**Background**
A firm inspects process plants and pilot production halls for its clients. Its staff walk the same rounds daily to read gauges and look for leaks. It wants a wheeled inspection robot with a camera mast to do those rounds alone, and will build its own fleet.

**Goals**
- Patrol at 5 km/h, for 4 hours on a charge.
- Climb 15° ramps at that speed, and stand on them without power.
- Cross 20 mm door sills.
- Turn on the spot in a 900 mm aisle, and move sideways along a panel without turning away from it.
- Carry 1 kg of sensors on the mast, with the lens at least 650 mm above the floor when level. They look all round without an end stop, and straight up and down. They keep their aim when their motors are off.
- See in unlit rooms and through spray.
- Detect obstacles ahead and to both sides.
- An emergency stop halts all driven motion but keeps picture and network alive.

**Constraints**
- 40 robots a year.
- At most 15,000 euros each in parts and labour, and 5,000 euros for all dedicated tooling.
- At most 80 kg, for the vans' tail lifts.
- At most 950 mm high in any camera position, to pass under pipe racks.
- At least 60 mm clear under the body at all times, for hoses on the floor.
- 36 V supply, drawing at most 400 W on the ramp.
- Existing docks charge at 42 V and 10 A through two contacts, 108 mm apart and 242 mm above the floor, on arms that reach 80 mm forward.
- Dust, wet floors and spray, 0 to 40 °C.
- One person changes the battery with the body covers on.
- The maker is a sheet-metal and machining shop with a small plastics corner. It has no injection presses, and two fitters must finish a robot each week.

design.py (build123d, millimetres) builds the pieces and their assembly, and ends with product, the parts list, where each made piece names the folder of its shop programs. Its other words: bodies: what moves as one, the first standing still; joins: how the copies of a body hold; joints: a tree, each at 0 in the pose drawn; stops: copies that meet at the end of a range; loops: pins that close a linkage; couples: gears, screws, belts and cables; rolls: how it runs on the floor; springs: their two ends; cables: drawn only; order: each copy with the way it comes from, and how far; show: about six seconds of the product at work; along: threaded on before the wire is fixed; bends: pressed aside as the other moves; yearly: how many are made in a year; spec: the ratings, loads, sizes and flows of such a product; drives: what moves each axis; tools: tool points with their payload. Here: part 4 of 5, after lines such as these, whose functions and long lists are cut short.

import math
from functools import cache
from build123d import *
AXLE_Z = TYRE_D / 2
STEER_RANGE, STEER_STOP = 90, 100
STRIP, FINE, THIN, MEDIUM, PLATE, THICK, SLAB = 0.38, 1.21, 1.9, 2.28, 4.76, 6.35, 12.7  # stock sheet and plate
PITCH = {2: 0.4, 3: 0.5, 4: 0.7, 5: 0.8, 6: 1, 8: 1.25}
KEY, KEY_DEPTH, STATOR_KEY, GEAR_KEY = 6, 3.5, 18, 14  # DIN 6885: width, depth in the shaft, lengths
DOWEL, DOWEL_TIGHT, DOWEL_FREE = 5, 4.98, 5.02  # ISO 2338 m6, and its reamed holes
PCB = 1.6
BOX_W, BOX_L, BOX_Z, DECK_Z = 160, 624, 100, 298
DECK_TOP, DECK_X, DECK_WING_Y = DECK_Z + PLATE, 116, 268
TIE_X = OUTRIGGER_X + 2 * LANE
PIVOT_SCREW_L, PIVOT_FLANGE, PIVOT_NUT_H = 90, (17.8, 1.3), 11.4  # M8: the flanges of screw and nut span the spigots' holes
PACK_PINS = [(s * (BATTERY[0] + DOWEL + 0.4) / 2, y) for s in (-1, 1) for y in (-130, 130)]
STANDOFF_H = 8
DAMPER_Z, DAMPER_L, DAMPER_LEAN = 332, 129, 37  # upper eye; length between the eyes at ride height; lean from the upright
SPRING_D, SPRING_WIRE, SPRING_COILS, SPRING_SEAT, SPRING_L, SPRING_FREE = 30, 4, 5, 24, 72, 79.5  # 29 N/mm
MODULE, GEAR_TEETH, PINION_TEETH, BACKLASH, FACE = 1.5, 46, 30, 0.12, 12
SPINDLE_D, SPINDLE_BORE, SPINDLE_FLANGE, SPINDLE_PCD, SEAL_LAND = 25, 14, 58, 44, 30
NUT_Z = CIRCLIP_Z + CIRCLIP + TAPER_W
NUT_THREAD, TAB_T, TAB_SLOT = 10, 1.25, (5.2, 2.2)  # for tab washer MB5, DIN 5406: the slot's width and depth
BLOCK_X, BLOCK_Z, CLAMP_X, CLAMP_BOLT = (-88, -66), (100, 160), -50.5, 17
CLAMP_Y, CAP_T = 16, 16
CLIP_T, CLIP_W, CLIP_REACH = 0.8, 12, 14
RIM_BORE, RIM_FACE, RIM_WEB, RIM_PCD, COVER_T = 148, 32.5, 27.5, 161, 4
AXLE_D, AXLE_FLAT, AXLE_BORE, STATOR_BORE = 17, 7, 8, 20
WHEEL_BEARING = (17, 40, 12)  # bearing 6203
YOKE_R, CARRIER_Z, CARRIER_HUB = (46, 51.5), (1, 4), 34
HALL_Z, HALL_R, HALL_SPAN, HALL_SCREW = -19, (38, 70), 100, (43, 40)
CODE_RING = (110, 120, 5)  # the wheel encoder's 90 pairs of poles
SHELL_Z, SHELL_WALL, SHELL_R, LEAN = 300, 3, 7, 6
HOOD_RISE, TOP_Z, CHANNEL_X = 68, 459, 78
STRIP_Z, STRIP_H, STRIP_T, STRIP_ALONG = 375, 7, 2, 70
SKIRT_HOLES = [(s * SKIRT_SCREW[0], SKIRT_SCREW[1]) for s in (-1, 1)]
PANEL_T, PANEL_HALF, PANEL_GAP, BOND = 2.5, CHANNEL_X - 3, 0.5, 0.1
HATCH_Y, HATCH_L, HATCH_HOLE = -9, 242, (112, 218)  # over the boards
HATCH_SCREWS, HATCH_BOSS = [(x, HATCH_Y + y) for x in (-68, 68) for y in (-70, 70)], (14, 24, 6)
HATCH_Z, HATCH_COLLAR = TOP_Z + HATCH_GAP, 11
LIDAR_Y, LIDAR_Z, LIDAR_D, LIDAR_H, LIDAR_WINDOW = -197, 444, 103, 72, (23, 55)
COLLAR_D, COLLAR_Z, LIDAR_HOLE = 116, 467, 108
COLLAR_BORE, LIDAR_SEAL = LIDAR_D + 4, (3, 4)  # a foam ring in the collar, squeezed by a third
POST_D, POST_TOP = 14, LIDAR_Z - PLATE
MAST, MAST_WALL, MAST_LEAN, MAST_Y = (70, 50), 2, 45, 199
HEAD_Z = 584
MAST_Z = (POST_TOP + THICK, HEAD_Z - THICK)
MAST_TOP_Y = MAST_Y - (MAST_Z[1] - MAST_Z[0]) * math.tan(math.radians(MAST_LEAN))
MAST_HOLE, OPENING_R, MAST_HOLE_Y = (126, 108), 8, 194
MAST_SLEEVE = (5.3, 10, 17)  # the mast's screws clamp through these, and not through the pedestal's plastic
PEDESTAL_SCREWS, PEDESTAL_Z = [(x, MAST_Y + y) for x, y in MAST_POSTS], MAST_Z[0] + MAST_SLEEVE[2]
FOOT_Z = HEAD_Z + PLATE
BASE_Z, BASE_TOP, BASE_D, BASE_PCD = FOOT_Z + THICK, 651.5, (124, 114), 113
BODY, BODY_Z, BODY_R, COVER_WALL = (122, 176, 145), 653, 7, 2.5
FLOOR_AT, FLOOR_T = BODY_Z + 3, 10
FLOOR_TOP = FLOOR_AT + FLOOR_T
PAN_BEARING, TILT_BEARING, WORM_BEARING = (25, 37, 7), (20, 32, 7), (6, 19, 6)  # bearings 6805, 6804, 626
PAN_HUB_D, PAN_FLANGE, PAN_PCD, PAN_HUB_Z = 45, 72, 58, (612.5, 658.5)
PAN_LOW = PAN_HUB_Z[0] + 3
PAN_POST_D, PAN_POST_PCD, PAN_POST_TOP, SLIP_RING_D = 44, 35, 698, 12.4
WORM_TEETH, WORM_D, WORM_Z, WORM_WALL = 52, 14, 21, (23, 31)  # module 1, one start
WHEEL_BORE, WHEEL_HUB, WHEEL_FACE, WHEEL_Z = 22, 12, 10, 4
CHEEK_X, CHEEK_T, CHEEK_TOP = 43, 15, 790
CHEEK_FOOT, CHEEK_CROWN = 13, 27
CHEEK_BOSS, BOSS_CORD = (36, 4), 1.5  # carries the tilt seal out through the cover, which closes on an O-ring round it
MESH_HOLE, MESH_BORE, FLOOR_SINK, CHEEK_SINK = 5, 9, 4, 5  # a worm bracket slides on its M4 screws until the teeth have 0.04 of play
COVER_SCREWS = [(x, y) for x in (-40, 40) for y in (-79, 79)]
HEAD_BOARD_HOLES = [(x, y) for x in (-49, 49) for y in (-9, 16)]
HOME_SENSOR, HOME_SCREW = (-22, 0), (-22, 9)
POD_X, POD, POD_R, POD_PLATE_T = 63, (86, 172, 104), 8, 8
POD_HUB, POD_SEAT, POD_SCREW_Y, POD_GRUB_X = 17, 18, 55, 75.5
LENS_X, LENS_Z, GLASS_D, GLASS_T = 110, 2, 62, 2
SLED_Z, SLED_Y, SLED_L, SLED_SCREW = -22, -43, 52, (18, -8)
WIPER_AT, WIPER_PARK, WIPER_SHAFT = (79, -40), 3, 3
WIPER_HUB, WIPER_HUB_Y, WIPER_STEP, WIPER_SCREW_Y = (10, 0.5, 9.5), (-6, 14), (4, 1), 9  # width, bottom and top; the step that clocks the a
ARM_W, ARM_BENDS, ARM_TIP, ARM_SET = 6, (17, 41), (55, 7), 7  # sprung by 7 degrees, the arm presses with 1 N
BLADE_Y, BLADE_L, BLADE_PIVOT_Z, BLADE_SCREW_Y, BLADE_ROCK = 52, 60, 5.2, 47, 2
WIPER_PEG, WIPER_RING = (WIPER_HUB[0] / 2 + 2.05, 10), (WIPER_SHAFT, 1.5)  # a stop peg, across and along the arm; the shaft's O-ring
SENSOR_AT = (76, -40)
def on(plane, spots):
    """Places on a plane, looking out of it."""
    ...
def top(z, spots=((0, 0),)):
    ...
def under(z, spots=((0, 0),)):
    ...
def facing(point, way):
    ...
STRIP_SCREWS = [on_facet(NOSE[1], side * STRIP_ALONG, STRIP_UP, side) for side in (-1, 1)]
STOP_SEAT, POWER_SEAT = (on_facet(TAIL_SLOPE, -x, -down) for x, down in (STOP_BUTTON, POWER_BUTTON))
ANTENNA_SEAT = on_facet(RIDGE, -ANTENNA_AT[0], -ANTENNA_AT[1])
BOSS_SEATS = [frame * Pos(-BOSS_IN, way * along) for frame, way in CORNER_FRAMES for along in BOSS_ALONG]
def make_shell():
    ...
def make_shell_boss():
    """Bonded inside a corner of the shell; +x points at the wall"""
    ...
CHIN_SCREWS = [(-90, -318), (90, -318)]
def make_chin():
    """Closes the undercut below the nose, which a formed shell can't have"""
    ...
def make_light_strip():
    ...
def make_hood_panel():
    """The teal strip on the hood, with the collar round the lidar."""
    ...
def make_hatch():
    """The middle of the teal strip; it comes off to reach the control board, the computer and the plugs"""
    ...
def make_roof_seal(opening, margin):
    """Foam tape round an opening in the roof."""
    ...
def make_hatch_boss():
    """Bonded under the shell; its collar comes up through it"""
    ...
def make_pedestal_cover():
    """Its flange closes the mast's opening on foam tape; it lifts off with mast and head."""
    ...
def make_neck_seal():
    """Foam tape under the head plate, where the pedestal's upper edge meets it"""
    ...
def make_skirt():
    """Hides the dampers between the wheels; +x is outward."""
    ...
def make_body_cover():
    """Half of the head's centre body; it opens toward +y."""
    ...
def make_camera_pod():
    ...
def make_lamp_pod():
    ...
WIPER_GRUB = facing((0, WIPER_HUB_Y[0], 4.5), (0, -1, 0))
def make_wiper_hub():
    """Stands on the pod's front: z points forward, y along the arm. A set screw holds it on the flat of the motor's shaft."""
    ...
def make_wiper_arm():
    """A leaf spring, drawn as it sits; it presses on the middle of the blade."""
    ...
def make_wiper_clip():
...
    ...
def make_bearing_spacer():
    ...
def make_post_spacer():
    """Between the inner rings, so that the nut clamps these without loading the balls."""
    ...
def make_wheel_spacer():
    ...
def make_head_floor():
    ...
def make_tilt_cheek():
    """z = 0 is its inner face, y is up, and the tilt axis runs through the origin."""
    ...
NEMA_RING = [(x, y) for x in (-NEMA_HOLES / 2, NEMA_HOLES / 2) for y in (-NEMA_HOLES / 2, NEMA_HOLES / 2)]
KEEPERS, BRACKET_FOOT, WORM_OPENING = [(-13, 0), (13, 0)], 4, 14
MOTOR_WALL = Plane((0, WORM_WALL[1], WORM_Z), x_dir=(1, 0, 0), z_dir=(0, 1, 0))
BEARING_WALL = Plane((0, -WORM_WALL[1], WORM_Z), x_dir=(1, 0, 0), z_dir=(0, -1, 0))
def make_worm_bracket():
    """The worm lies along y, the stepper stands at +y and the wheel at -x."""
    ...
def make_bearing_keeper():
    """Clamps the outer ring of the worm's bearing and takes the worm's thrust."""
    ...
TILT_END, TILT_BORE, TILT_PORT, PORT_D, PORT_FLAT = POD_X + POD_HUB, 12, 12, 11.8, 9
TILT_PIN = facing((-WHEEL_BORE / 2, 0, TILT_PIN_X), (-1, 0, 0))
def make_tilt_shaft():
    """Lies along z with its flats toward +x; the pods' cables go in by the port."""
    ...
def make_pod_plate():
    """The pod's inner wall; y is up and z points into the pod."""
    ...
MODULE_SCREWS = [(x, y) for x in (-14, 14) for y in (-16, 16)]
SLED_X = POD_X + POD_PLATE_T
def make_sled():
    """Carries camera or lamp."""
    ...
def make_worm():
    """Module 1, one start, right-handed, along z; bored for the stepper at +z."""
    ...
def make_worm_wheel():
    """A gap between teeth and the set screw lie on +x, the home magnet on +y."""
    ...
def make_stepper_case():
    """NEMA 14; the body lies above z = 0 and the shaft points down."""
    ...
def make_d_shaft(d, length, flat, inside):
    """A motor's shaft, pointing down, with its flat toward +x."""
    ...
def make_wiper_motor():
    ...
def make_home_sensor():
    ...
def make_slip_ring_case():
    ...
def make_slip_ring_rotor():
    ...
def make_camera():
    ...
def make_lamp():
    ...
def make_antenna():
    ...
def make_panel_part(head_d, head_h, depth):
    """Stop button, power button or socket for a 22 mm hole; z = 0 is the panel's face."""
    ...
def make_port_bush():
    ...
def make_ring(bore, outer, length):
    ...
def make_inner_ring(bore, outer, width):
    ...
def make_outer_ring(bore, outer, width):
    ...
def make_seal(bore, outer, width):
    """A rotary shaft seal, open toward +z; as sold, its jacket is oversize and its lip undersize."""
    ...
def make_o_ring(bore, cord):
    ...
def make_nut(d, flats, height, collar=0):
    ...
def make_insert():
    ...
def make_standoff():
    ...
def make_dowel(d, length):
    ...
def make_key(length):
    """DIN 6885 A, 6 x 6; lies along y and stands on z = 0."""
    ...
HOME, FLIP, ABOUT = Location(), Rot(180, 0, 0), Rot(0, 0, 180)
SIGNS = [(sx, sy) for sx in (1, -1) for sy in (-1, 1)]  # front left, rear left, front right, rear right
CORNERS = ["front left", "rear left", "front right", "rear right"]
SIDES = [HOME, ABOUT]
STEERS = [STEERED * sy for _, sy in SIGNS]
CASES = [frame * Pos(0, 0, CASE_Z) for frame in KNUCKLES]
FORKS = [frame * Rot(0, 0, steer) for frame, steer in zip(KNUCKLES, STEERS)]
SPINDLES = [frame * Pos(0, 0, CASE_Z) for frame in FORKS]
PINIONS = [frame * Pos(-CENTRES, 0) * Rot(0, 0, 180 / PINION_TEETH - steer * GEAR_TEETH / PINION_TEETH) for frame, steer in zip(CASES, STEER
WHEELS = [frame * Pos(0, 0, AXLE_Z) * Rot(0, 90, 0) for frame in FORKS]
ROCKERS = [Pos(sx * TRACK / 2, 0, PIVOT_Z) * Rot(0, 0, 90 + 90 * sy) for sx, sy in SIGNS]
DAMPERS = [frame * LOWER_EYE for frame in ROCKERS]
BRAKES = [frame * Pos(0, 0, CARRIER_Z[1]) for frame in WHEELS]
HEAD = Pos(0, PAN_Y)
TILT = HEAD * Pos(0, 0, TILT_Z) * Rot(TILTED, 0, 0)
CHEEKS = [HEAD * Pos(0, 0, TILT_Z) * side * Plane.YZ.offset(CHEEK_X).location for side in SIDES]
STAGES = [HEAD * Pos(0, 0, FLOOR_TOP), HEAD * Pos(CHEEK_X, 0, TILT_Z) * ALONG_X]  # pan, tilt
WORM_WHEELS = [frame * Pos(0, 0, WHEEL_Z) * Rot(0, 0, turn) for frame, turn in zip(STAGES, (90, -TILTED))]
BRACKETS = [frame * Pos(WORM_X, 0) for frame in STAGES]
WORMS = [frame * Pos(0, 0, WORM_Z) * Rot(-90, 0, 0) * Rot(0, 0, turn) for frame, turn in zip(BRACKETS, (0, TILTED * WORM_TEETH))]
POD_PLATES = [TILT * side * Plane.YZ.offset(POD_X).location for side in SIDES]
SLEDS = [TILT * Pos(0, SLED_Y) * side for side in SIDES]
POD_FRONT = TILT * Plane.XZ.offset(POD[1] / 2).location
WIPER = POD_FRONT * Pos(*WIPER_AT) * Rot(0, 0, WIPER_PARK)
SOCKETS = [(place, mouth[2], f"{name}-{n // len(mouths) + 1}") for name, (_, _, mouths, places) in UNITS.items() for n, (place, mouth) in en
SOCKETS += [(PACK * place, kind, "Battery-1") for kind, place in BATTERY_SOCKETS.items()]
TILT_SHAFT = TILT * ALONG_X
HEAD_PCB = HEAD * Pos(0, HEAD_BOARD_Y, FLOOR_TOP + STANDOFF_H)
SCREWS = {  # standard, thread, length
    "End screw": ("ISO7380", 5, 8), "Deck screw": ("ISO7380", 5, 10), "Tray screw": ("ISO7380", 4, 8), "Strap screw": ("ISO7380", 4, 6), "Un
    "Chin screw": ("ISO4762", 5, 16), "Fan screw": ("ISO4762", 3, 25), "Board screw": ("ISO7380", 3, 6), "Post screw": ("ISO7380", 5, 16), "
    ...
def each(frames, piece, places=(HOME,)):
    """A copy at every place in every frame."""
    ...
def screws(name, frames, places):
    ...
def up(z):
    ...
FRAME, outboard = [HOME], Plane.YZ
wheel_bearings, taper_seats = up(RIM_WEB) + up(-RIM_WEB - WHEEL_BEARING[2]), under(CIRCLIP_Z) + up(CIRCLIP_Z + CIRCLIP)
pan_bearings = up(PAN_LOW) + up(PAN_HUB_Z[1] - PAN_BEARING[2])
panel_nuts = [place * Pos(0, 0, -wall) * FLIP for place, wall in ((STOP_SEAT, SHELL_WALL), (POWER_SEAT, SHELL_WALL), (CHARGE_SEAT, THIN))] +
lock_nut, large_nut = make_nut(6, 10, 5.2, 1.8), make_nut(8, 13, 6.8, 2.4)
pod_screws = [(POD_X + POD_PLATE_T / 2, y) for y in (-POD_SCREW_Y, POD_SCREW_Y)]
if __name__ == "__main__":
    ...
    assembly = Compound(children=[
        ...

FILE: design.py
        *screws("Clip screw", FORKS, [CLIP_HOLE * Pos(0, 0, 2 * CLIP_T)]),  # Clip screw
        *each(FORKS, make_axle_cap(), on(Plane.XZ.offset(AXLE_FLAT), [(CLAMP_MID, AXLE_Z)])),  # Axle cap
        *screws("Clamp bolt", FORKS, on(Plane.XZ.offset(AXLE_FLAT + CAP_T), [(x, AXLE_Z + z) for x, z in CLAMP_BOLTS])),  # Clamp bolt
        # hub motors
        *each(WHEELS, make_axle()),  # Axle
        *each(WHEELS, make_ring(6, AXLE_BORE + 0.4, 8), up(BLOCK_X[1] + 1)),  # Axle bush
        *each(WHEELS, make_key(STATOR_KEY), on(Plane.XZ.offset(STATOR_BORE / 2 - KEY_DEPTH), [(0, AXLE_KEY_Z)])),  # Stator key
        *each(WHEELS, make_stator_core()),  # Stator core
        *each(WHEELS, make_stator_winding()),  # Stator winding
        *each(BRAKES, make_brake_case()),  # Brake case
        *each(BRAKES, make_brake_disc()),  # Brake disc
        *screws("Brake screw", WHEELS, under(CARRIER_Z[0], BRAKE_RING)),  # Brake screw
        *each(WHEELS, make_dowel(DOWEL, 14), top(RIM_WEB + PIN_DEPTH - 14, BRAKE_PINS)),  # Brake pin
        *each(WHEELS, make_ring(*CODE_RING), up(-RIM_WEB)),  # Code ring
        *each(WHEELS, make_hall_board(), under(HALL_Z)),  # Hall board
        *screws("Hall screw", WHEELS, under(HALL_Z - PCB, HALL_POSTS)),  # Hall screw
        *each(WHEELS, make_inner_ring(*WHEEL_BEARING), wheel_bearings),  # Wheel bearing inner
        *each(WHEELS, make_outer_ring(*WHEEL_BEARING), wheel_bearings),  # Wheel bearing outer
        *each(WHEELS, make_rim()),  # Rim
        *each(WHEELS, make_magnet_ring()),  # Magnet ring
        *each(WHEELS, make_tyre()),  # Tyre
        *each(WHEELS, make_valve(), top(RIM_FACE, [VALVE_AT])),  # Valve
        *each(WHEELS, make_motor_cover()),  # Motor cover
        *each(WHEELS, make_seal(AXLE_D, 30, 7), up(AXLE_SEAL_Z)),  # Axle seal
        *screws("Cover screw", WHEELS, under(COVER_FACE, COVER_RING)),  # Cover screw
        *each(WHEELS, make_hub_disc(), up(RIM_FACE)),  # Hub disc
        # body
        HOME * make_shell(),  # Shell-1
        *each(BOSS_SEATS, make_shell_boss(), up(DECK_TOP)),  # Shell boss
        *each(BOSS_SEATS, make_insert(), under(DECK_TOP)),  # Shell insert
        *screws("Shell screw", BOSS_SEATS, under(DECK_Z)),  # Shell screw
        HOME * make_chin(),  # Chin-1
        *screws("Chin screw", FRAME, under(DECK_Z, CHIN_SCREWS)),  # Chin screw
        *each(top(DECK_TOP + THIN, CHIN_SCREWS), make_nut(5, 8, 4.7, 1.5)),  # Chin nut
        HOME * make_bay_seal(),  # Bay seal-1
        Pos(0, -BOND, 0) * make_light_strip(),  # Light strip-1
        *screws("Strip screw", STRIP_SCREWS, up(STRIP_T + BOND)),  # Strip screw
        *each(STRIP_SCREWS, make_nut(3, 5.5, 2.4, 1.6), under(-SHELL_WALL)),  # Strip nut
        Pos(0, 0, BOND) * make_hood_panel(),  # Hood panel-1
        Pos(0, LIDAR_Y, COLLAR_Z - LIDAR_SEAL[1] - 1) * make_ring(COLLAR_BORE - 2 * LIDAR_SEAL[0], COLLAR_BORE, LIDAR_SEAL[1]),  # Lidar seal-1
        *each(top(TOP_Z - SHELL_WALL, HATCH_SCREWS), make_hatch_boss()),  # Hatch boss
        *each(top(HATCH_Z, HATCH_SCREWS), make_insert()),  # Hatch insert
        Pos(0, HATCH_Y, HATCH_Z) * make_hatch(),  # Hatch-1
        Pos(0, HATCH_Y, HATCH_Z) * make_roof_seal(HATCH_HOLE, 2),  # Hatch seal-1
        *screws("Hatch screw", FRAME, top(HATCH_Z + THIN, HATCH_SCREWS)),  # Hatch screw
        *each(SIDES, make_skirt()),  # Skirt
        *screws("Skirt screw", SIDES, on(outboard.offset(TIE_X + PLATE + 11), SKIRT_HOLES)),  # Skirt screw
        STOP_SEAT * make_panel_part(40, 20, 40),  # Stop button-1
        POWER_SEAT * make_panel_part(18, 3, 30),  # Power button-1
        *each(panel_nuts, make_nut(22, 26, 2.5)),  # Panel nut
        ANTENNA_SEAT * make_antenna(),  # Antenna-1
        *each([ANTENNA_SEAT], make_nut(12, 15, 2.5), under(-SHELL_WALL)),  # Antenna nut
        # mast
        Pos(0, MAST_Y, POST_TOP) * make_mast_foot(),  # Mast foot-1
        Pos(0, MAST_Y, MAST_Z[0]) * Rot(MAST_LEAN, 0, 0) * make_mast_tube(),  # Mast tube-1
        Pos(0, MAST_TOP_Y, MAST_Z[1]) * make_mast_top(),  # Mast top-1
        HOME * make_pedestal_cover(),  # Pedestal cover-1
        Pos(0, MAST_HOLE_Y, HATCH_Z) * make_roof_seal(MAST_HOLE, 5),  # Pedestal seal-1
        *each(top(MAST_Z[0], PEDESTAL_SCREWS), make_ring(*MAST_SLEEVE)),  # Mast sleeve
        *each(top(PEDESTAL_Z, PEDESTAL_SCREWS), make_ring(5.3, 14, 1.5)),  # Mast washer
        *screws("Mast screw", FRAME, top(PEDESTAL_Z + 1.5, PEDESTAL_SCREWS)),  # Mast screw
        HEAD * Pos(0, 0, HEAD_Z) * make_head_plate(),  # Head plate-1
        Pos(0, 0, HEAD_Z) * make_neck_seal(),  # Neck seal-1
        *screws("Head plate screw", [HEAD], top(FOOT_Z, HEAD_PLATE_SCREWS)),  # Head plate screw
        # head: pan
        HEAD * Pos(0, 0, FOOT_Z) * make_head_foot(),  # Head foot-1
        *screws("Foot bolt", [HEAD], under(HEAD_Z, FOOT_BOLTS)),  # Foot bolt

        *each([HEAD], lock_nut, top(BASE_Z, FOOT_BOLTS)),  # Foot nut
        HEAD * Pos(0, 0, BASE_Z) * make_pan_base(),  # Pan base-1
        *screws("Base screw", [HEAD], under(FOOT_Z, BASE_RING)),  # Base screw
        *each([HEAD], make_seal(*PAN_SEAL), under(BASE_TOP)),  # Pan seal
        HEAD * Pos(0, 0, BASE_Z) * Rot(0, 0, 90) * make_pan_post(),  # Pan post-1
        *screws("Pan post screw", [HEAD], under(FOOT_Z, POST_RING)),  # Pan post screw
        *each([HEAD], make_inner_ring(*PAN_BEARING), pan_bearings),  # Pan bearing inner
        *each([HEAD], make_outer_ring(*PAN_BEARING), pan_bearings),  # Pan bearing outer
        HEAD * Pos(0, 0, PAN_LOW + PAN_BEARING[2]) * make_bearing_spacer(),  # Bearing spacer-1
        HEAD * Pos(0, 0, PAN_LOW + PAN_BEARING[2]) * make_post_spacer(),  # Post spacer-1
        HEAD * Pos(0, 0, PAN_HUB_Z[1]) * make_wheel_spacer(),  # Wheel spacer-1
        HEAD * Pos(0, 0, FLOOR_TOP + WHEEL_TOP) * make_nut(WHEEL_BORE, 26, 2.5),  # Pan nut-1
        HEAD * Pos(0, 0, PAN_POST_TOP) * make_slip_ring_case(),  # Slip ring case-1
        HEAD * Pos(0, 0, PAN_POST_TOP) * make_slip_ring_rotor(),  # Slip ring rotor-1
        HEAD * Pos(0, 0, PAN_HUB_Z[0]) * make_pan_hub(),  # Pan hub-1
        HEAD * Pos(0, 0, FLOOR_AT) * make_head_floor(),  # Head floor-1
        *screws("Pan hub screw", [HEAD], top(FLOOR_TOP, HUB_RING)),  # Pan hub screw
        *each([HEAD], make_standoff(), top(FLOOR_TOP, HEAD_POSTS)),  # Head standoff
        HEAD_PCB * make_head_board(),  # Head board-1
        *screws("Head board screw", [HEAD_PCB], top(PCB, HEAD_BOARD_HOLES)),  # Head board screw
        *each([HEAD * Pos(0, 0, BODY_Z)], make_body_cover(), SIDES),  # Body cover
        *screws("Body screw", [HEAD * side for side in SIDES], under(BODY_Z, COVER_SCREWS[::2])),  # Body screw
        *screws("Crown screw", [HEAD * side for side in SIDES], top(BODY_Z + BODY[2], [(s * (CHEEK_MID - 1), -CHEEK_CROWN) for s in (-1, 1)])),  # Crown screw
        # head: the worm drives of pan and tilt
        *each(WORM_WHEELS, make_worm_wheel()),  # Worm wheel
        *screws("Wheel set screw", WORM_WHEELS, [facing((WHEEL_BORE / 2 + 5, 0, WHEEL_HUB / 2), (1, 0, 0))]),  # Wheel set screw
        *each(WORM_WHEELS, make_ring(0, 4, 2), top(WHEEL_HUB, [(0, 21)])),  # Home magnet
        *each(STAGES, make_home_sensor(), top(0, [HOME_SENSOR])),  # Home sensor
        *screws("Sensor screw", STAGES, top(2, [HOME_SCREW])),  # Sensor screw
        *each(BRACKETS, make_worm_bracket()),  # Worm bracket
        *screws("Pan bracket screw", STAGES[:1], under(FLOOR_SINK - FLOOR_T, BRACKET_FEET)),  # Pan bracket screw
        *screws("Tilt bracket screw", STAGES[1:], under(CHEEK_SINK - CHEEK_T, BRACKET_FEET)),  # Tilt bracket screw
        *each(WORMS, make_worm()),  # Worm
        *screws("Worm set screw", WORMS, [facing((6, 0, 17), (1, 0, 0))]),  # Worm set screw
        *each(WORMS, make_nut(5, 8, 4.7), under(-WORM_WALL[1])),  # Worm nut
        *each(WORMS, make_inner_ring(*WORM_BEARING), up(-WORM_WALL[1])),  # Worm bearing inner
        *each(WORMS, make_outer_ring(*WORM_BEARING), up(-WORM_WALL[1])),  # Worm bearing outer
        *each(BRACKETS, make_bearing_keeper(), [BEARING_WALL.location]),  # Bearing keeper
        *screws("Keeper screw", BRACKETS, on(BEARING_WALL.offset(THIN), KEEPERS)),  # Keeper screw
        *each(BRACKETS, make_stepper_case(), [MOTOR_WALL.location]),  # Stepper case
        *each(WORMS, make_d_shaft(5, 18, 2, 17.9), up(WORM_WALL[1])),  # Stepper shaft
        *screws("Stepper screw", BRACKETS, [MOTOR_WALL.location * place for place in under(WORM_WALL[0] - WORM_WALL[1], NEMA_RING)]),  # Stepper screw
        # head: tilt
        *each(CHEEKS, make_tilt_cheek()),  # Tilt cheek
        *screws("Cheek foot screw", [HEAD], under(FLOOR_AT, CHEEK_FEET)),  # Cheek foot screw
        *each(CHEEKS, make_inner_ring(*TILT_BEARING)),  # Tilt bearing inner
        *each(CHEEKS, make_outer_ring(*TILT_BEARING)),  # Tilt bearing outer
        *each(CHEEKS, make_seal(*TILT_SEAL), under(CHEEK_END)),  # Tilt seal
        *each(CHEEKS, make_o_ring(CHEEK_BOSS[0], BOSS_CORD), up(CHEEK_T + 1)),  # Boss seal
        *each(CHEEKS[1:], make_dowel(DOWEL, 16), top(-8, TILT_STOPS)),  # Tilt stop
        TILT_SHAFT * make_tilt_shaft(),  # Tilt shaft-1
        TILT_SHAFT * TILT_PIN * Pos(0, 0, -4.8) * make_dowel(DOWEL, 20),  # Tilt pin-1
        TILT_SHAFT * facing((0, -PORT_FLAT, TILT_PORT), (0, -1, 0)) * make_port_bush(),  # Port bush-1
        *each(POD_PLATES, make_pod_plate()),  # Pod plate
        *screws("Pod set screw", POD_PLATES, [facing((0, POD_SEAT / 2 + 7, POD_GRUB_X - POD_X), (0, 1, 0))]),  # Pod set screw
        *each(SLEDS, make_sled()),  # Sled
        *screws("Sled screw", SLEDS, on(outboard.offset(SLED_X + THIN), [(s * SLED_SCREW[0], SLED_SCREW[1]) for s in (-1, 1)])),  # Sled screw
        TILT * Pos(LENS_X, SLED_Y, SLED_Z) * make_camera(),  # Camera-1
        TILT * Pos(-LENS_X, SLED_Y, SLED_Z) * make_lamp(),  # Lamp-1
        *screws("Module screw", SLEDS, under(SLED_Z - THIN, [(LENS_X + x, y) for x, y in MODULE_SCREWS])),  # Module screw
        TILT * make_camera_pod(),  # Camera pod-1
        TILT * make_lamp_pod(),  # Lamp pod-1
        *screws("Pod screw", [TILT * side for side in SIDES], top(POD[2] / 2, pod_screws) + under(-POD[2] / 2, pod_screws)),  # Pod screw
        POD_FRONT * Pos(LENS_X, LENS_Z, -GLASS_T) * make_ring(0, GLASS_D, GLASS_T),  # Camera window-1
        POD_FRONT * Pos(-LENS_X, LENS_Z, -GLASS_T) * make_ring(0, GLASS_D, GLASS_T),  # Lamp window-1
        POD_FRONT * Pos(-SENSOR_AT[0], SENSOR_AT[1], -8) * make_ring(0, 5.1, 8),  # Light sensor-1
        POD_FRONT * Pos(*WIPER_AT, -COVER_WALL) * FLIP * make_wiper_motor(),  # Wiper motor-1
        WIPER * Pos(0, 0, -COVER_WALL) * Rot(0, 0, -90) * FLIP * make_d_shaft(WIPER_SHAFT, 10, 1, 7.9),  # Wiper shaft-1
        POD_FRONT * Pos(*WIPER_AT, -0.1 - WIPER_RING[1] / 2) * make_o_ring(*WIPER_RING),  # Wiper seal-1
        WIPER * make_wiper_hub(),  # Wiper hub-1
        *screws("Wiper set screw", [WIPER], [WIPER_GRUB]),  # Wiper set screw
        WIPER * make_wiper_arm(),  # Wiper arm-1
        *screws("Arm screw", [WIPER], top(WIPER_HUB[2] + STRIP, [(0, WIPER_SCREW_Y)])),  # Arm screw
        *screws("Blade screw", [WIPER], top(ARM_TIP[1] + STRIP, [(0, BLADE_SCREW_Y)])),  # Blade screw
        WIPER * make_wiper_clip(),  # Wiper clip-1
        WIPER * make_wiper_carrier(),  # Wiper carrier-1
        WIPER * make_wiper_blade(),  # Wiper blade-1
    ])


# ================================================================ The product
ALU, ALU_SHEET, STEEL, C45, ALLOY, STAINLESS = "aluminium 6061-T6", "aluminium 5052-H32", "mild steel S235", "steel C45", "alloy steel 42CrMo4", "stainless steel 303"
WHITE, TEAL, BLUE, DARK, BLACK = "#f2f3f5 paint", "#14616b paint", "#1b2470 paint", "#14172b paint", "#17181a paint"
MADE = {  # material, finish
    "Chassis floor": (ALU_SHEET, DARK), "Chassis side": (ALU_SHEET, DARK), "Outrigger": (ALU_SHEET, DARK), "Front plate": (ALU_SHEET, BLUE), "Battery door": (ALU_SHEET, BLUE),
    "Contact bush": ("acetal (POM)", "black plastic"), "Charge contact": ("brass C360", "nickel"), "Battery tray": (ALU, "aluminium"), "Battery strap": (ALU_SHEET, "aluminium"),
    "Deck": (ALU, BLACK), "Post": (ALU, "aluminium"), "Lidar plate": (ALU, "aluminium"), "Control board": ("FR4", "green plastic"), "Head board": ("FR4", "green plastic"), "Hall board": ("FR4", "green plastic"),
    "Pivot shaft": (STAINLESS, "stainless steel"), "Tie plate": (ALU_SHEET, DARK), "Tie web": (ALU, DARK), "Long sleeve": (C45, "nickel"), "Short sleeve": (C45, "zinc steel"), "Coil spring": ("spring steel", "zinc steel"),
    "Rocker": (ALU, BLACK), "Swing plate": (ALU, BLACK), "Gear case": (ALU, BLACK), "Bearing cap": ("PA12", "black plastic"), "Spindle": (ALLOY, "nickel"), "Steering gear": (ALLOY, "steel"),
    "Steering pinion": (ALLOY, "steel"), "Fork web": (STEEL, BLUE), "Fork cheek": (STEEL, BLUE), "Fork post": (C45, "zinc steel"), "Axle block": (ALU, BLACK), "Axle cap": (ALU, BLACK),
    "Axle": (ALLOY, "nickel"), "Rim": (ALU, BLACK), "Motor cover": (ALU, BLACK), "Hub disc": (ALU_SHEET, WHITE),
    "Shell": ("ABS", WHITE), "Shell boss": ("ABS", "white plastic"), "Chin": (ALU_SHEET, WHITE), "Hood panel": ("PA12", TEAL), "Skirt": ("PA12", WHITE), "Pedestal cover": ("PA12", TEAL),
    "Hatch": (ALU_SHEET, TEAL), "Hatch boss": ("ABS", "white plastic"), "Bearing keeper": (ALU_SHEET, "aluminium"),
    "Mast foot": (STEEL, DARK), "Mast tube": (STEEL, DARK), "Mast top": (STEEL, DARK), "Head plate": (ALU, WHITE), "Head foot": (ALU, WHITE), "Pan base": (ALU, WHITE),
    "Pan post": (C45, "blackened steel"), "Pan hub": (ALU, "aluminium"), "Bearing spacer": (ALU, "aluminium"), "Wheel spacer": (ALU, "aluminium"), "Head floor": (ALU, "aluminium"),
    "Worm bracket": (ALU, "aluminium"), "Tilt cheek": (ALU, "aluminium"), "Tilt shaft": (STAINLESS, "stainless steel"), "Pod plate": (ALU, WHITE), "Sled": (ALU_SHEET, "aluminium"),
    "Body cover": ("PA12", WHITE), "Camera pod": ("PA12", WHITE), "Lamp pod": ("PA12", WHITE), "Wiper arm": ("stainless spring steel 301", "stainless steel"), "Wiper hub": (ALU, "aluminium"),
    "Tray rail": (ALU_SHEET, DARK), "Bay side": (ALU_SHEET, BLACK), "Bay front": (ALU_SHEET, BLACK), "Bay rear": (ALU_SHEET, BLACK), "Post spacer": (ALU, "aluminium"),
}
STANDARD = {
    "Clinch nut": "CLINCH M5", "Contact nut": "ISO7040 M6", "Damper nut": "ISO7040 M6", "Worm nut": "ISO4032 M5", "Shell insert": "INSERT M5x8",
    "Deck nut": "CLINCH M5", "Floor nut": "CLINCH M5", "Tie nut": "ISO7040 M8", "Chin nut": "ISO7040 M5", "Foot nut": "ISO7040 M6", "Strip nut": "ISO10511 M3", "Hatch insert": "INSERT M5x8",
    "Damper pin": "ISO2338 12x28", "Case dowel": "ISO2338 5x16", "Home magnet": "MAGNET 4x2", "Wiper seal": "ORING 3x1.5", "Boss seal": "ORING 36x1.5",
    "Fork pin": "ISO2338 5x10", "Brake pin": "ISO2338 5x14", "Pack pin": "ISO2338 5x20", "Tilt pin": "ISO2338 5x20", "Tilt stop": "ISO2338 5x16",
    **{f"{name} bearing {ring}": f"BEARING {size}" for name, size in (("Wheel", 6203), ("Pan", 6805), ("Tilt", 6804), ("Worm", 626)) for ring in ("inner", "outer")},
}


def thread(male, d, start, end, pitch=None):
    return {"male": male, "d": d, "pitch": pitch or PITCH[d], "from": list(start), "to": list(end)}


def upright(male, d, low, high, spots=((0, 0),), pitch=None):
    return [thread(male, d, (x, y, low), (x, y, high), pitch) for x, y in spots]


def unit(name, finish, material, grams, threads=None):
    return {"bought": name, "finish": finish, "material": material, "grams": grams, **({"threads": threads} if threads else {})}


STATOR, SERVO = "hub motor stator 136 x 20, 27 slots, wound for 36 V 350 W", "flat brushless actuator 56 mm, 36 V 100 W, with 36:1 planetary gearbox, 8 N m, 24 N m peak"
BRAKE, BLADE = "thin spring-applied brake 10 N m, 24 V, 90 x 22.5", "camera wiper blade 60 mm, pivoted in its clip"
WHEEL_LEAD = "sealed in-line connector 13.5 mm, keyed, 3 poles of 25 A and 9 of 2 A"
DAMPER, TAPER, ENCODER = "hydraulic damper 135 mm between eyes, 20 mm stroke", "taper roller bearing 32005, 25 x 47 x 15", "hollow-shaft absolute encoder 14 bit, 20 mm bore, 5 V"
LIDAR, STEPPER, WORM_SET = "16-line lidar 12 V 8 W", "stepper motor NEMA 14, 1 A, 0.14 N m", "worm gear reducer set module 1, 52:1"
SLIP_RING, WIPER_MOTOR = "capsule slip ring 12.4 mm, 12 ways, 2 A, with Ethernet", "micro gear motor 24 V 298:1, 0.2 N m"
PANEL_THREAD, STANDOFF_THREADS = upright(True, 22, -14, 0, pitch=1), upright(True, 3, -6, 0) + upright(False, 3, STANDOFF_H, STANDOFF_H - 6)
BOUGHT = {
    "Battery": unit("lithium-ion battery 36 V 30 Ah with BMS protection and thermistor", "#24508f plastic", "ABS", 7500),
    "Battery pad": unit("self-adhesive EPDM foam pad 56 x 30 x 3", "black rubber", "foam", 1),
    "Hatch seal": unit("self-adhesive EPDM foam tape 4 x 1.5", "black rubber", "foam", 1),
    "Pedestal seal": unit("self-adhesive EPDM foam tape 4 x 1.5", "black rubber", "foam", 1),
    "Neck seal": unit("self-adhesive EPDM foam tape 4 x 1.5", "black rubber", "foam", 1),
    "Lidar seal": unit("self-adhesive EPDM foam tape 4 x 3", "black rubber", "foam", 1),
    "Bay seal": unit("self-adhesive EPDM foam tape 10 x 6", "black rubber", "foam", 16),
    "Bay grommet": unit("slit cable grommet for a 72 x 20 slot, three leads", "black rubber", "rubber EPDM", 8),
    "Strip grommet": unit("slit cable grommet for a 10 mm hole", "black rubber", "rubber EPDM", 0.5),
    "Mast sleeve": unit("spacer sleeve 5.3 x 10 x 17", "zinc steel", STEEL, 7.5),
    "Mast washer": unit("bonded sealing washer 5.3 x 14", "stainless steel", "stainless steel 304", 1.2),
    "Axle bush": unit("rubber cable bush for a 6 mm cable in an 8 mm hole", "black rubber", "rubber EPDM", 0.3),
    "Stop pin": unit("hardened dowel pin ISO 8734 5 x 16", "steel", "bearing steel 100Cr6", 2.5),
    "Breaker": unit("circuit breaker and main switch 48 V DC 40 A", "black plastic", "PA6", 70, upright(True, 22, -THIN, 7, pitch=1)),
    "Charging socket": unit("charging socket 3 poles 48 V 10 A with cap", "black plastic", "PA6", 35, PANEL_THREAD),
    "Stop button": unit("emergency stop button 22 mm, 3 NC, 6 A", "red plastic", "PA6", 50, PANEL_THREAD),
    "Power button": unit("latching push button 22 mm, 3 A", "stainless steel", "stainless steel 304", 35, PANEL_THREAD),
    "Panel nut": unit("panel nut M22 x 1", "nickel", "brass C360", 4, upright(False, 22, 0, 2.5, pitch=1)),
    "Pan nut": unit("panel nut M22 x 1", "nickel", "brass C360", 4, upright(False, 22, 0, 2.5, pitch=1)),
    "Antenna": unit("antenna 2.4 and 5 GHz, bulkhead mount", "#4a4d55 plastic", "ABS", 45, upright(True, 12, -12, 0, pitch=1)),
    "Antenna nut": unit("panel nut M12 x 1", "nickel", "brass C360", 2, upright(False, 12, 0, 2.5, pitch=1)),
    "Servo driver": unit("two-axis servo driver 24 to 48 V, 2 x 15 A, 30 A peak, with encoder inputs and a 24 V brake output, CANopen", "black paint", ALU, 400),
    "Computer": unit("fanless computer 12 V 25 W with CAN, Ethernet and IMU", "dark grey paint", ALU, 900),
    "Router": unit("wireless router with Ethernet switch and remote control receiver 12 V 5 W", "grey paint", ALU, 180),
    "Converter 12 V": unit("DC converter 36 V to 12 V 10 A with remote on and off", "aluminium", ALU, 260),
    "Converter 24 V": unit("DC converter 36 V to 24 V 3 A with remote on and off", "aluminium", ALU, 220),
    "Fuse block": unit("fuse block 58 V 60 A, 6 self-resetting fuses, with return bar", "black plastic", "PA6", 190),
    "Contactor": unit("contactor 48 V DC 60 A, coil 12 V 3 W", "black plastic", "PA6", 200),
    "Charge diode": unit("ideal diode module 60 V 15 A with fuse", "black plastic", ALU, 35),
    **{f"{kind} plug": unit(f"keyed locking plug, {poles}", f"{colour} plastic", "PA6", grams) for kind, (*_, poles, colour, grams) in PLUG_KINDS.items()},
    "Wheel socket": unit(f"{WHEEL_LEAD}, socket", "black plastic", "PA6", 9),
    "Wheel plug": unit(f"{WHEEL_LEAD}, plug", "black plastic", "PA6", 10),
    "Clip": unit("P-clip 13.5 mm, 12 wide, M4", "zinc steel", STEEL, 5),
    "Fan": unit("fan 40 x 20, 12 V 1 W", "black plastic", "PBT-GF30", 28),
    "Inlet filter": unit("polyurethane foam filter mat 45 ppi, 46 x 46 x 3, with adhesive border", "black rubber", "foam", 0.3),
    "Outlet filter": unit("polyurethane foam filter mat 45 ppi, 170 x 42 x 3, with adhesive border", "black rubber", "foam", 1),
    "Grommet": unit("rubber grommet for a 26 mm hole", "black rubber", "rubber EPDM", 2),
    "Port bush": unit("rubber cable bush for an 11.8 mm hole", "black rubber", "rubber EPDM", 0.3),
    "Standoff": unit("hexagon standoff M3 x 8, male and female", "nickel", "brass C360", 1.5, STANDOFF_THREADS),
    "Head standoff": unit("hexagon standoff M3 x 8, male and female", "nickel", "brass C360", 1.5, STANDOFF_THREADS),
    "Lidar base": unit(LIDAR, "#d5d9de paint", ALU, 380, upright(False, 4, 0, 8, LIDAR_SCREWS)),
    "Lidar window": unit(LIDAR, "#1d5a9c plastic", "PC", 350),
    "Lidar cap": unit(LIDAR, "#d5d9de paint", ALU, 120),
    "Light strip": unit("LED light strip 12 V 3 W", "#c9ced6 plastic", "PC", 12),
    "Damper body": unit(DAMPER, "black paint", ALU, 75),
    "Damper rod": unit(DAMPER, "chrome", C45, 30, upright(True, 8, UPPER_SEAT, UPPER_SEAT + ROD_THREAD)),
    "Damper eye": unit("damper eye M8 with spring seat, 12 mm bore", "black paint", ALU, 28, upright(False, 8, UPPER_SEAT, UPPER_SEAT + ROD_THREAD + 3)),
    "Bump stop": unit("rubber bump stop 19 x 12 for an 8 mm rod", "black rubber", "rubber NR", 3),
    "Pivot screw": unit("flanged button head screw ISO 7380-2 M8 x 90", "zinc steel", "steel, class 10.9", 39, upright(True, 8, -PIVOT_SCREW_L, 0)),
    "Pivot nut": unit("flanged nylon-insert nut DIN 6926 M8", "zinc steel", "steel, class 8", 8, upright(False, 8, 0, PIVOT_NUT_H)),
    "Pivot bush": unit("flanged composite bush 20 x 23 x 11.5", "bronze", "phosphor bronze", 12),
    "Spindle seal": unit("rotary shaft seal 30 x 47 x 7", "black rubber", "rubber NBR", 12),
    "Axle seal": unit("rotary shaft seal 17 x 30 x 7", "black rubber", "rubber NBR", 6),
    "Pan seal": unit("rotary shaft seal 45 x 62 x 8", "black rubber", "rubber NBR", 20),
    "Tilt seal": unit("rotary shaft seal 20 x 30 x 5", "black rubber", "rubber NBR", 4),
    "Circlip": {**unit("internal circlip DIN 472 47 x 1.75", "blackened steel", "spring steel", 6), "flexible": True},
    "Taper cup": unit(TAPER, "steel", "bearing steel 100Cr6", 36),
    "Taper cone": unit(TAPER, "steel", "bearing steel 100Cr6", 74),
    "Locknut": unit("bearing locknut KM5 M25 x 1.5, DIN 981", "steel", C45, 25, upright(False, SPINDLE_D, 0, 7, pitch=1.5)),
    "Tab washer": unit("tab washer MB5, DIN 5406", "steel", STEEL, 6),
    "Gear key": unit("parallel key DIN 6885 A 6 x 6 x 14", "steel", C45, 4),
    "Stator key": unit("parallel key DIN 6885 A 6 x 6 x 18", "steel", C45, 5),
    "Encoder case": unit(ENCODER, "dark grey plastic", "PA6-GF30", 30),
    "Encoder ring": unit(ENCODER, "aluminium", ALU, 12),
    "Servo case": unit(SERVO, "black paint", ALU, 370, upright(False, 3, 0, 7, SERVO_HOLES)),
    "Servo shaft": unit(SERVO, "steel", C45, 80, upright(False, 4, OUTPUT_Z, OUTPUT_Z + 8, OUTPUT_RING)),
    "Stator core": unit(STATOR, "steel", "electrical steel M400-50A", 900, upright(False, 3, HALL_Z, HALL_Z + 7, HALL_POSTS)),
    "Stator winding": unit(STATOR, "copper", "copper", 440),
    "Magnet ring": unit("magnet ring 148 x 27, 30 poles of NdFeB N35SH on a steel back", "nickel", STEEL, 480),
    "Brake case": unit(BRAKE, "zinc steel", STEEL, 630, upright(False, 4, 0, 9, BRAKE_RING)),
    "Brake disc": unit(BRAKE, "dark grey plastic", ALU, 45),
    "Code ring": unit("rubber-ferrite encoder ring 120 x 110 x 5, 180 poles", "dark grey plastic", "rubber NBR", 32),
    "Valve": unit("flush tyre valve M5 with seal and cap", "nickel", "brass C360", 2.5, upright(True, 5, -6, 0)),
    "Tyre": unit("tubeless pneumatic tyre 254 x 64 (10 x 2.5 inch), 2.5 bar", "black rubber", "rubber NR", 700),
    "Slip ring case": unit(SLIP_RING, "black plastic", "PC", 12),
    "Slip ring rotor": unit(SLIP_RING, "black plastic", "PC", 4),
    "Worm": unit(WORM_SET, "steel", C45, 45, upright(True, 5, -WORM_WALL[1] - 6, 0.3 - WORM_WALL[1]) + [thread(False, 3, (6.5, 0, 17), (2.5, 0, 17))]),
    "Worm wheel": unit(WORM_SET, "bronze", "phosphor bronze", 200, [thread(False, 4, (17, 0, WHEEL_HUB / 2), (WHEEL_BORE / 2, 0, WHEEL_HUB / 2))]),
    "Stepper case": unit(STEPPER, "black paint", STEEL, 180, upright(False, 3, 0, 5, NEMA_RING)),
    "Stepper shaft": unit(STEPPER, "steel", C45, 6),
    "Home sensor": unit("Hall home sensor 5 V", "black plastic", "PA6", 3),
    "Camera": unit("zoom camera block 30x, 12 V 5 W, Ethernet", "black paint", ALU, 300, upright(False, 3, 0, 6, MODULE_SCREWS)),
    "Lamp": unit("LED lamp 12 V 7 W, seven lenses", "aluminium", ALU, 220, upright(False, 3, 0, 6, MODULE_SCREWS)),
    "Camera window": unit("coated glass window 62 x 2", "#0b0e1a glass", "glass", 15),
    "Lamp window": unit("glass window 62 x 2", "clear", "glass", 15),
    "Light sensor": unit("light sensor 5 mm, 5 V", "dark grey plastic", "PC", 1),
    "Wiper motor": unit(WIPER_MOTOR, "steel", STEEL, 10),
    "Wiper shaft": unit(WIPER_MOTOR, "steel", C45, 1),
    "Wiper clip": unit(BLADE, "#b4b7c2 plastic", "acetal (POM)", 0.4, upright(False, 2, 3.9, ARM_TIP[1], [(0, BLADE_SCREW_Y)])),
    "Wiper carrier": unit(BLADE, "stainless steel", "stainless steel 304", 2.4),
    "Wiper blade": unit(BLADE, "black rubber", "rubber EPDM", 0.4),
}
PLANNED = {  # threads of made pieces that take a nut of their own size
    "Spindle": upright(True, SPINDLE_D, NUT_Z - 0.5, NUT_Z + NUT_THREAD, pitch=1.5),
    "Pan post": upright(True, WHEEL_BORE, FLOOR_TOP - BASE_Z + WHEEL_TOP - 0.5, PAN_POST_TOP - BASE_Z, pitch=1),
}
PIECES = {**{name: {"folder": name.lower().replace(" ", "_"), "material": material, "finish": finish, **({"threads": PLANNED[name]} if name in PLANNED else {})} for name, (material, finish) in MADE.items()},
          **{name: {"bought": size} for name, size in STANDARD.items()},
          **{name: {"bought": f"{kind} M{d}x{length}", "finish": "zinc steel"} for name, (kind, d, length) in SCREWS.items()}, **BOUGHT}
PIECES["Wiper arm"]["flexible"] = True

SHARE = {  # copies to a corner, a side or a stage of the head, where there is more than one
    "Pivot bush": 2, "Rocker screw": 4, "Case dowel": 2, "Case screw": 6, "Taper cup": 2, "Taper cone": 2, "Encoder screw": 4, "Servo screw": 6, "Fork cheek": 2, "Cheek screw": 6, "Spindle screw": 6,
    "Clamp bolt": 2, "Hall screw": 2, "Wheel bearing inner": 2, "Wheel bearing outer": 2, "Cover screw": 8, "Clinch nut": 4, "Pinion screw": 4, "Brake screw": 3, "Brake pin": 3,
    "Short sleeve": 2, "Skirt screw": 2, "Contact bush": 2, "End screw": 4, "Keeper screw": 2, "Stepper screw": 4, "Sled screw": 2, "Module screw": 4, "Pod screw": 4,
    "Body screw": 2, "Crown screw": 2, "Deck nut": 4, "Tie bolt": 2, "Tie nut": 2,
}


def of(k, *names):
    """The copies that belong to corner, side or stage k."""
    return [f"{name}-{k * SHARE.get(name, 1) + n + 1}" for name in names for n in range(SHARE.get(name, 1))]


def first(count, *names):
    return [f"{name}-{n + 1}" for name in names for n in range(count)]


def spot(frame, *point):
    return [round(v, 3) for v in (frame * Pos(*point)).position]


def way(frame, *vector):
    return [round(v, 5) for v in (frame * Pos(*vector)).position - frame.position]


def put(copies, travel=40, frame=HOME, toward=(0, 0, 1)):
    return {"put": [copies] if isinstance(copies, str) else copies, "from": way(frame, *toward), "travel": travel}


def along(copies, *moves):
    return {"put": [copies] if isinstance(copies, str) else copies, "path": [list(move) for move in moves]}


def start(copies):
    return {"put": [copies] if isinstance(copies, str) else copies}


def group(name, *steps):
    return {"group": name, "steps": list(steps)}


X, MINUS_X, Y, MINUS_Y, Z, MINUS_Z = (1, 0, 0), (-1, 0, 0), (0, 1, 0), (0, -1, 0), (0, 0, 1), (0, 0, -1)
BODIES, JOINS, JOINTS, LOOPS, COUPLES, SPRINGS, DRIVES, ORDER = {"chassis": ["Chassis floor-1"]}, [], [], [], [], [], [], []


def join(kind, pieces, host):
    JOINS.extend([piece, host, kind] for piece in ([pieces] if isinstance(pieces, str) else pieces))


def hinge(name, fixed, moving, frame, axis=Z, **more):
    JOINTS.append({"name": name, "type": "hinge", "on": fixed, "moves": moving, "at": spot(frame, 0, 0, 0), "axis": way(frame, *axis), **more})

# Screws in metal go in with medium thread locker, unless they have a lock nut.
# The motor covers, the pan base, the bay's walls on the deck and the seams of the head's covers, pods and windows close on a bead of sealant, which is no piece here

# ---- The four corners
for k, corner in enumerate(CORNERS):
    def one(name, n=0, k=k):
        return of(k, name)[n]

    arm, fork, wheel, pinion, damper, rod = (f"{corner} {part}" for part in ("arm", "fork", "wheel", "pinion", "damper", "damper rod"))
    BODIES[arm] = of(k, "Rocker", "Pivot bush", "Damper pin", "Swing plate", "Rocker screw", "Earth screw", "Gear case", "Case dowel", "Case screw", "Spindle seal", "Circlip", "Taper cup", "Bearing cap", "Encoder case",
                     "Encoder screw", "Servo case", "Servo screw")
    BODIES[fork] = of(k, "Fork web", "Fork cheek", "Fork post", "Axle block", "Cheek screw", "Spindle screw", "Fork pin", "Axle cap", "Clamp bolt", "Spindle", "Taper cone", "Encoder ring", "Gear key",
                      "Steering gear", "Stop pin", "Tab washer", "Locknut", "Axle", "Axle bush", "Stator key", "Stator core", "Stator winding", "Brake case", "Brake screw", "Hall board", "Hall screw",
                      "Wheel bearing inner", "Wheel socket", "Wheel plug", "Clip", "Clip screw")
    BODIES[wheel] = of(k, "Rim", "Wheel bearing outer", "Magnet ring", "Tyre", "Valve", "Motor cover", "Axle seal", "Cover screw", "Hub disc", "Brake disc", "Brake pin", "Code ring")
    BODIES[pinion], BODIES[damper], BODIES[rod] = of(k, "Servo shaft", "Steering pinion", "Pinion screw"), of(k, "Damper body"), of(k, "Damper rod", "Damper eye", "Bump stop")
    for pieces, host in (("Pivot bush", "Rocker"), ("Damper pin", "Rocker"), ("Case dowel", "Swing plate"), ("Spindle seal", "Swing plate"), ("Taper cup", "Gear case"), ("Stop pin", "Steering gear"),
                         ("Fork pin", "Spindle"), ("Stator core", "Axle"), ("Brake pin", "Rim"), ("Tyre", "Rim"), ("Axle seal", "Motor cover"), ("Axle bush", "Axle"), ("Bump stop", "Damper rod")):
        join("press", of(k, pieces), one(host))
    join("press", one("Wheel bearing outer"), one("Rim"))
    join("press", one("Wheel bearing outer", 1), one("Motor cover"))
    join("press", one("Wheel plug"), one("Wheel socket"))  # it pushes in and latches
    join("clamp", one("Wheel socket"), one("Clip"))
    join("glue", of(k, "Magnet ring", "Hub disc"), one("Rim"))
    join("glue", one("Code ring"), one("Motor cover"))
    join("glue", one("Encoder ring"), one("Spindle"))  # retaining compound, set with the wheel straight
    join("weld", of(k, "Fork cheek"), one("Fork web"))  # MAG fillets

    hinge(f"{corner} suspension", "chassis", arm, ROCKERS[k], MINUS_X, range=[DROOP, BUMP], holds_by="load")
    hinge(f"{corner} damper eye", arm, damper, DAMPERS[k], MINUS_X, range=[EYE_IN, EYE_OUT])
    JOINTS.append({"name": f"{corner} damper stroke", "type": "slide", "on": damper, "moves": rod, "at": spot(DAMPERS[k], 0, 0, DAMPER_TUBE), "axis": way(DAMPERS[k], *Z), "range": [-STROKE_IN, STROKE_OUT]})
    hinge(f"{corner} steering", arm, fork, SPINDLES[k], range=[-STEER_RANGE - STEERS[k], STEER_RANGE - STEERS[k]])
    hinge(f"{corner} pinion", arm, pinion, PINIONS[k])
    hinge(f"{corner} wheel", fork, wheel, WHEELS[k], (0, 0, SIGNS[k][0]))
    LOOPS.append({"between": [rod, "chassis"], "at": spot(DAMPERS[k], 0, 0, DAMPER_L), "axis": [1, 0, 0]})
    COUPLES.append({"follows": f"{corner} pinion", "drive": f"{corner} steering", "ratio": -GEAR_TEETH / PINION_TEETH, "between": [one("Steering pinion"), one("Steering gear")]})
    SPRINGS.append({"copy": one("Coil spring"), "from": [damper, spot(DAMPERS[k], 0, 0, SPRING_SEAT)], "to": [rod, spot(DAMPERS[k], 0, 0, UPPER_SEAT)]})
    DRIVES += [{"joint": f"{corner} steering", "by": of(k, "Servo case", "Servo shaft"), "rated": 11, "peak": 25, "speed": 180},
               {"joint": f"{corner} wheel", "by": of(k, "Stator core", "Magnet ring"), "rated": 6, "peak": 18, "speed": 624, "brake": True}]

    W, F, C, R, D = WHEELS[k], FORKS[k], CASES[k], ROCKERS[k], DAMPERS[k]
    rings = list(zip(of(k, "Wheel bearing inner"), of(k, "Wheel bearing outer")))
    tapers = list(zip(of(k, "Taper cup"), of(k, "Taper cone")))
    ORDER += [
        group(f"{corner} stator", start(one("Axle")), put(one("Stator key"), 15, W, MINUS_Y), put(of(k, "Stator core", "Stator winding"), 70, W), put(of(k, "Brake case", "Brake disc"), 45, W),
              put(of(k, "Brake screw"), 80, W, MINUS_Z), put(one("Hall board"), 60, W, MINUS_Z), put(of(k, "Hall screw"), 50, W, MINUS_Z), put(one("Axle bush"), 15, W, MINUS_Z)),
        group(f"{corner} cover", start(one("Motor cover")), put(one("Axle seal"), 30, W), put(list(rings[1]), 25, W), put(one("Code ring"), 15, W)),
        group(f"{corner} hub motor", start(one("Rim")), put(list(rings[0]), 75, W, MINUS_Z), put(of(k, "Brake pin"), 70, W, MINUS_Z), put(one("Magnet ring"), 55, W, MINUS_Z), put(one("Valve"), 20, W),
              put(one("Tyre"), 70, W, MINUS_Z), put(one("Hub disc"), 20, W), put(f"@{corner} stator", 80, W, MINUS_Z), put(f"@{corner} cover", 50, W, MINUS_Z), put(of(k, "Cover screw"), 50, W, MINUS_Z)),
        group(f"{corner} fork", start(one("Fork web")), put(one("Fork cheek"), 20, F, MINUS_Y), put(one("Fork cheek", 1), 20, F, Y), put(one("Axle block"), 100, F, X),
              put(of(k, "Cheek screw")[:2], 20, F, MINUS_Y), put(of(k, "Cheek screw")[3:5], 20, F, Y)),
        group(f"{corner} lead", start(one("Wheel socket")), put(one("Clip"), 30, F * COUPLING)),
        group(f"{corner} case", start(one("Gear case")), put(one("Circlip"), 25), put(list(tapers[0]), 40, C, MINUS_Z), put(list(tapers[1]), 25), put(of(k, "Servo case", "Servo shaft"), 40),
              put(of(k, "Servo screw"), 35, C, MINUS_Z), put(one("Steering pinion"), 25, C, MINUS_Z), put(of(k, "Pinion screw"), 30, C, MINUS_Z)),
        group(f"{corner} gear", start(one("Steering gear")), put(one("Stop pin"), 20)),
        group(f"{corner} spindle", start(one("Spindle")), put(one("Fork pin"), 20, C, MINUS_Z)),
        group(f"{corner} strut", start(of(k, "Damper body", "Damper rod")), put(one("Bump stop"), 30, D), put(one("Coil spring"), 95, D), put(one("Damper eye"), 25, D)),
        group(f"{corner} rocker", start(one("Rocker")), put(one("Pivot bush"), 20, R, MINUS_X), put(one("Pivot bush", 1), 50, R, X), put(f"@{corner} strut", 70, D), put(one("Damper pin"), 35, R, MINUS_X),
              put(one("Earth screw"), 15, HOME, (SIGNS[k][0], 0, 0))),
        group(corner, start(one("Swing plate")), put(of(k, "Spindle seal", "Case dowel"), 20), put(f"@{corner} spindle", 90, C, MINUS_Z), put(one("Gear key"), 40, F, X), put(f"@{corner} gear", 80),
              put(f"@{corner} case", 80), put(one("Tab washer"), 40), put(one("Locknut"), 40), put(of(k, "Case screw"), 90), put(one("Bearing cap"), 70), put(of(k, "Encoder case", "Encoder ring"), 55),
              put(of(k, "Encoder screw"), 75), put(f"@{corner} rocker", 150, C, MINUS_Z), put(of(k, "Rocker screw"), 100), put(f"@{corner} fork", 20, C, MINUS_Z),
              put(of(k, "Spindle screw"), 20, C, MINUS_Z), put(f"@{corner} lead", 130, F * WEB_FACE.location), put(one("Clip screw"), 130, F * WEB_FACE.location),
              put(one("Fork post"), 100, F, X), put(one("Cheek screw", 2), 20, F, MINUS_Y), put(one("Cheek screw", 5), 20, F, Y)),
    ]

# ---- Chassis, deck and body
PLUGS = [(f"{kind} plug-{[row[1] for row in SOCKETS[:n + 1]].count(kind)}", host) for n, (_, kind, host) in enumerate(SOCKETS)]
DECK_PLUGS, PACK_PLUGS = ([plug for plug, host in PLUGS if (host == "Battery-1") == on_pack] for on_pack in (False, True))
JOINS += [[plug, host, "press"] for plug, host in PLUGS]  # the plugs push in and latch
for k, side in enumerate(SIDES):
    join("weld", ["Chassis floor-1", *of(k, "Outrigger", "Tray rail")], *of(k, "Chassis side"))  # TIG; the outrigger all along and round its ends, the others stitched
    join("weld", ["Bay front-1", "Bay rear-1"], *of(k, "Bay side"))  # TIG, at the corners
    join("press", of(k, "Clinch nut", "Deck nut"), *of(k, "Chassis side"))
    ORDER.append(group(f"side {k + 1}", start(of(k, "Chassis side")), put(of(k, "Clinch nut"), 10, side, MINUS_X), put(of(k, "Deck nut"), 10, side, MINUS_Z), put(of(k, "Outrigger"), 40, side, X),
                       put(of(k, "Tray rail"), 15, side, MINUS_X)))
BOSSES = [(f"{kind} boss-{n + 1}", f"{kind} insert-{n + 1}", toward) for kind, count, toward in (("Shell", len(BOSS_SEATS), MINUS_Z), ("Hatch", len(HATCH_SCREWS), Z)) for n in range(count)]
for k, (boss, insert, toward) in enumerate(BOSSES):
    join("glue", boss, "Shell-1")
    join("press", insert, boss)  # melted in with a hot tip
    ORDER.append(group(f"boss {k + 1}", start(boss), put(insert, 15, HOME, toward)))
for seal, host in (("Hatch", "Hatch"), ("Pedestal", "Pedestal cover"), ("Neck", "Head plate"), ("Lidar", "Hood panel"), ("Bay", "Shell")):
    join("glue", f"{seal} seal-1", f"{host}-1")
join("glue", first(2, "Battery pad"), "Battery-1")
join("glue", "Inlet filter-1", "Deck-1")
join("glue", "Outlet filter-1", "Bay rear-1")
join("glue", ["Hood panel-1", "Light strip-1"], "Shell-1")
join("weld", ["Mast foot-1", "Mast top-1"], "Mast tube-1")
join("press", "Floor nut-1", "Chassis floor-1")
join("press", first(len(PACK_PINS), "Pack pin"), "Battery tray-1")
join("snap", first(2, "Grommet"), "Deck-1")
join("snap", "Strip grommet-1", "Bay front-1")
JOINS += [[f"Bay grommet-{k + 1}", f"Bay side-{k // 2 + 1}", "snap"] for k in range(len(CORNERS))]
ORDER += [
    group("lidar", start("Lidar plate-1"), put(first(4, "Post"), 15, HOME, MINUS_Z), put(first(4, "Lidar plate screw"), 25), put(first(1, "Lidar base", "Lidar window", "Lidar cap"), 25),
          put(first(3, "Lidar screw"), 150, HOME, MINUS_Z)),
    group("bay", start("Bay front-1"), put("Bay side-1", 15, HOME, X), put("Bay side-2", 15, HOME, MINUS_X), put("Bay rear-1", 20, HOME, Y), put(first(2, "Bay grommet"), 15, HOME, X),
          put(first(4, "Bay grommet")[2:], 15, HOME, MINUS_X), put("Strip grommet-1", 15, HOME, MINUS_Y), put("Outlet filter-1", 15, HOME, MINUS_Y)),
    group("deck", start("Deck-1"), put(first(2, "Grommet"), 15), put("Fan-1", 30), put(first(4, "Fan screw"), 40), put([copy for name in UNITS for copy in first(len(UNITS[name][3]), name)], 100),
          put(first(len(UNIT_SCREWS), "Unit screw"), 100), put("@lidar", 100), put(first(len(POSTS), "Post")[4:], 100), put(first(len(POSTS), "Post screw"), 25, HOME, MINUS_Z),
          put(first(4, "Standoff"), 220), put("Control board-1", 220), put(first(4, "Board screw"), 220), put(DECK_PLUGS, 200), put("@bay", 230), put(first(len(WALL_SCREWS), "Wall screw"), 220),
          put("Chin-1", 130), put(first(2, "Chin screw"), 25, HOME, MINUS_Z), put(first(2, "Chin nut"), 130), put("Inlet filter-1", 15, HOME, MINUS_Z)),
    group("pack", start("Battery tray-1"), put(first(len(PACK_PINS), "Pack pin"), 25), put("Battery-1", 30), put(first(2, "Battery pad"), 10), put("Battery strap-1", 140),
          put(first(4, "Strap screw"), 140), put(PACK_PLUGS, 15, HOME, Y)),
    group("front plate", start("Front plate-1"), put(["Contact bush-1", "Contact bush-3"], 10, HOME, MINUS_Y), put(["Contact bush-2", "Contact bush-4"], 30, HOME, Y),
          put(first(2, "Charge contact"), 25, HOME, MINUS_Y), put(first(2, "Contact nut"), 30, HOME, Y)),
    group("door", start("Battery door-1"), put("Breaker-1", 45, HOME, MINUS_Y), put("Charging socket-1", 35, HOME, Y), put("Panel nut-3", 35, HOME, MINUS_Y), put("Panel nut-4", 20, HOME, Y)),
    group("shell", start("Shell-1"), put([f"@boss {k + 1}" for k in range(len(BOSSES))], 170, HOME, MINUS_Z), put("Hood panel-1", 90), put("Lidar seal-1", 20), put("Light strip-1", 50, HOME, MINUS_Y),
          *[put(of(k, name), 15, place, toward) for name, toward in (("Strip screw", Z), ("Strip nut", MINUS_Z)) for k, place in enumerate(STRIP_SCREWS)],
          put(["Stop button-1", "Power button-1"], 50, STOP_SEAT), put(first(2, "Panel nut"), 45, STOP_SEAT, MINUS_Z),
          put("Antenna-1", 20, ANTENNA_SEAT), put("Antenna nut-1", 20, ANTENNA_SEAT, MINUS_Z), put("Bay seal-1", 190, HOME, MINUS_Z)),
    group("hatch", start("Hatch-1"), put("Hatch seal-1", 10, HOME, MINUS_Z)),
    group("pedestal", start("Pedestal cover-1"), put("Pedestal seal-1", 25, HOME, MINUS_Z)),
    group("head plate", start("Head plate-1"), put("Neck seal-1", 10, HOME, MINUS_Z)),
]
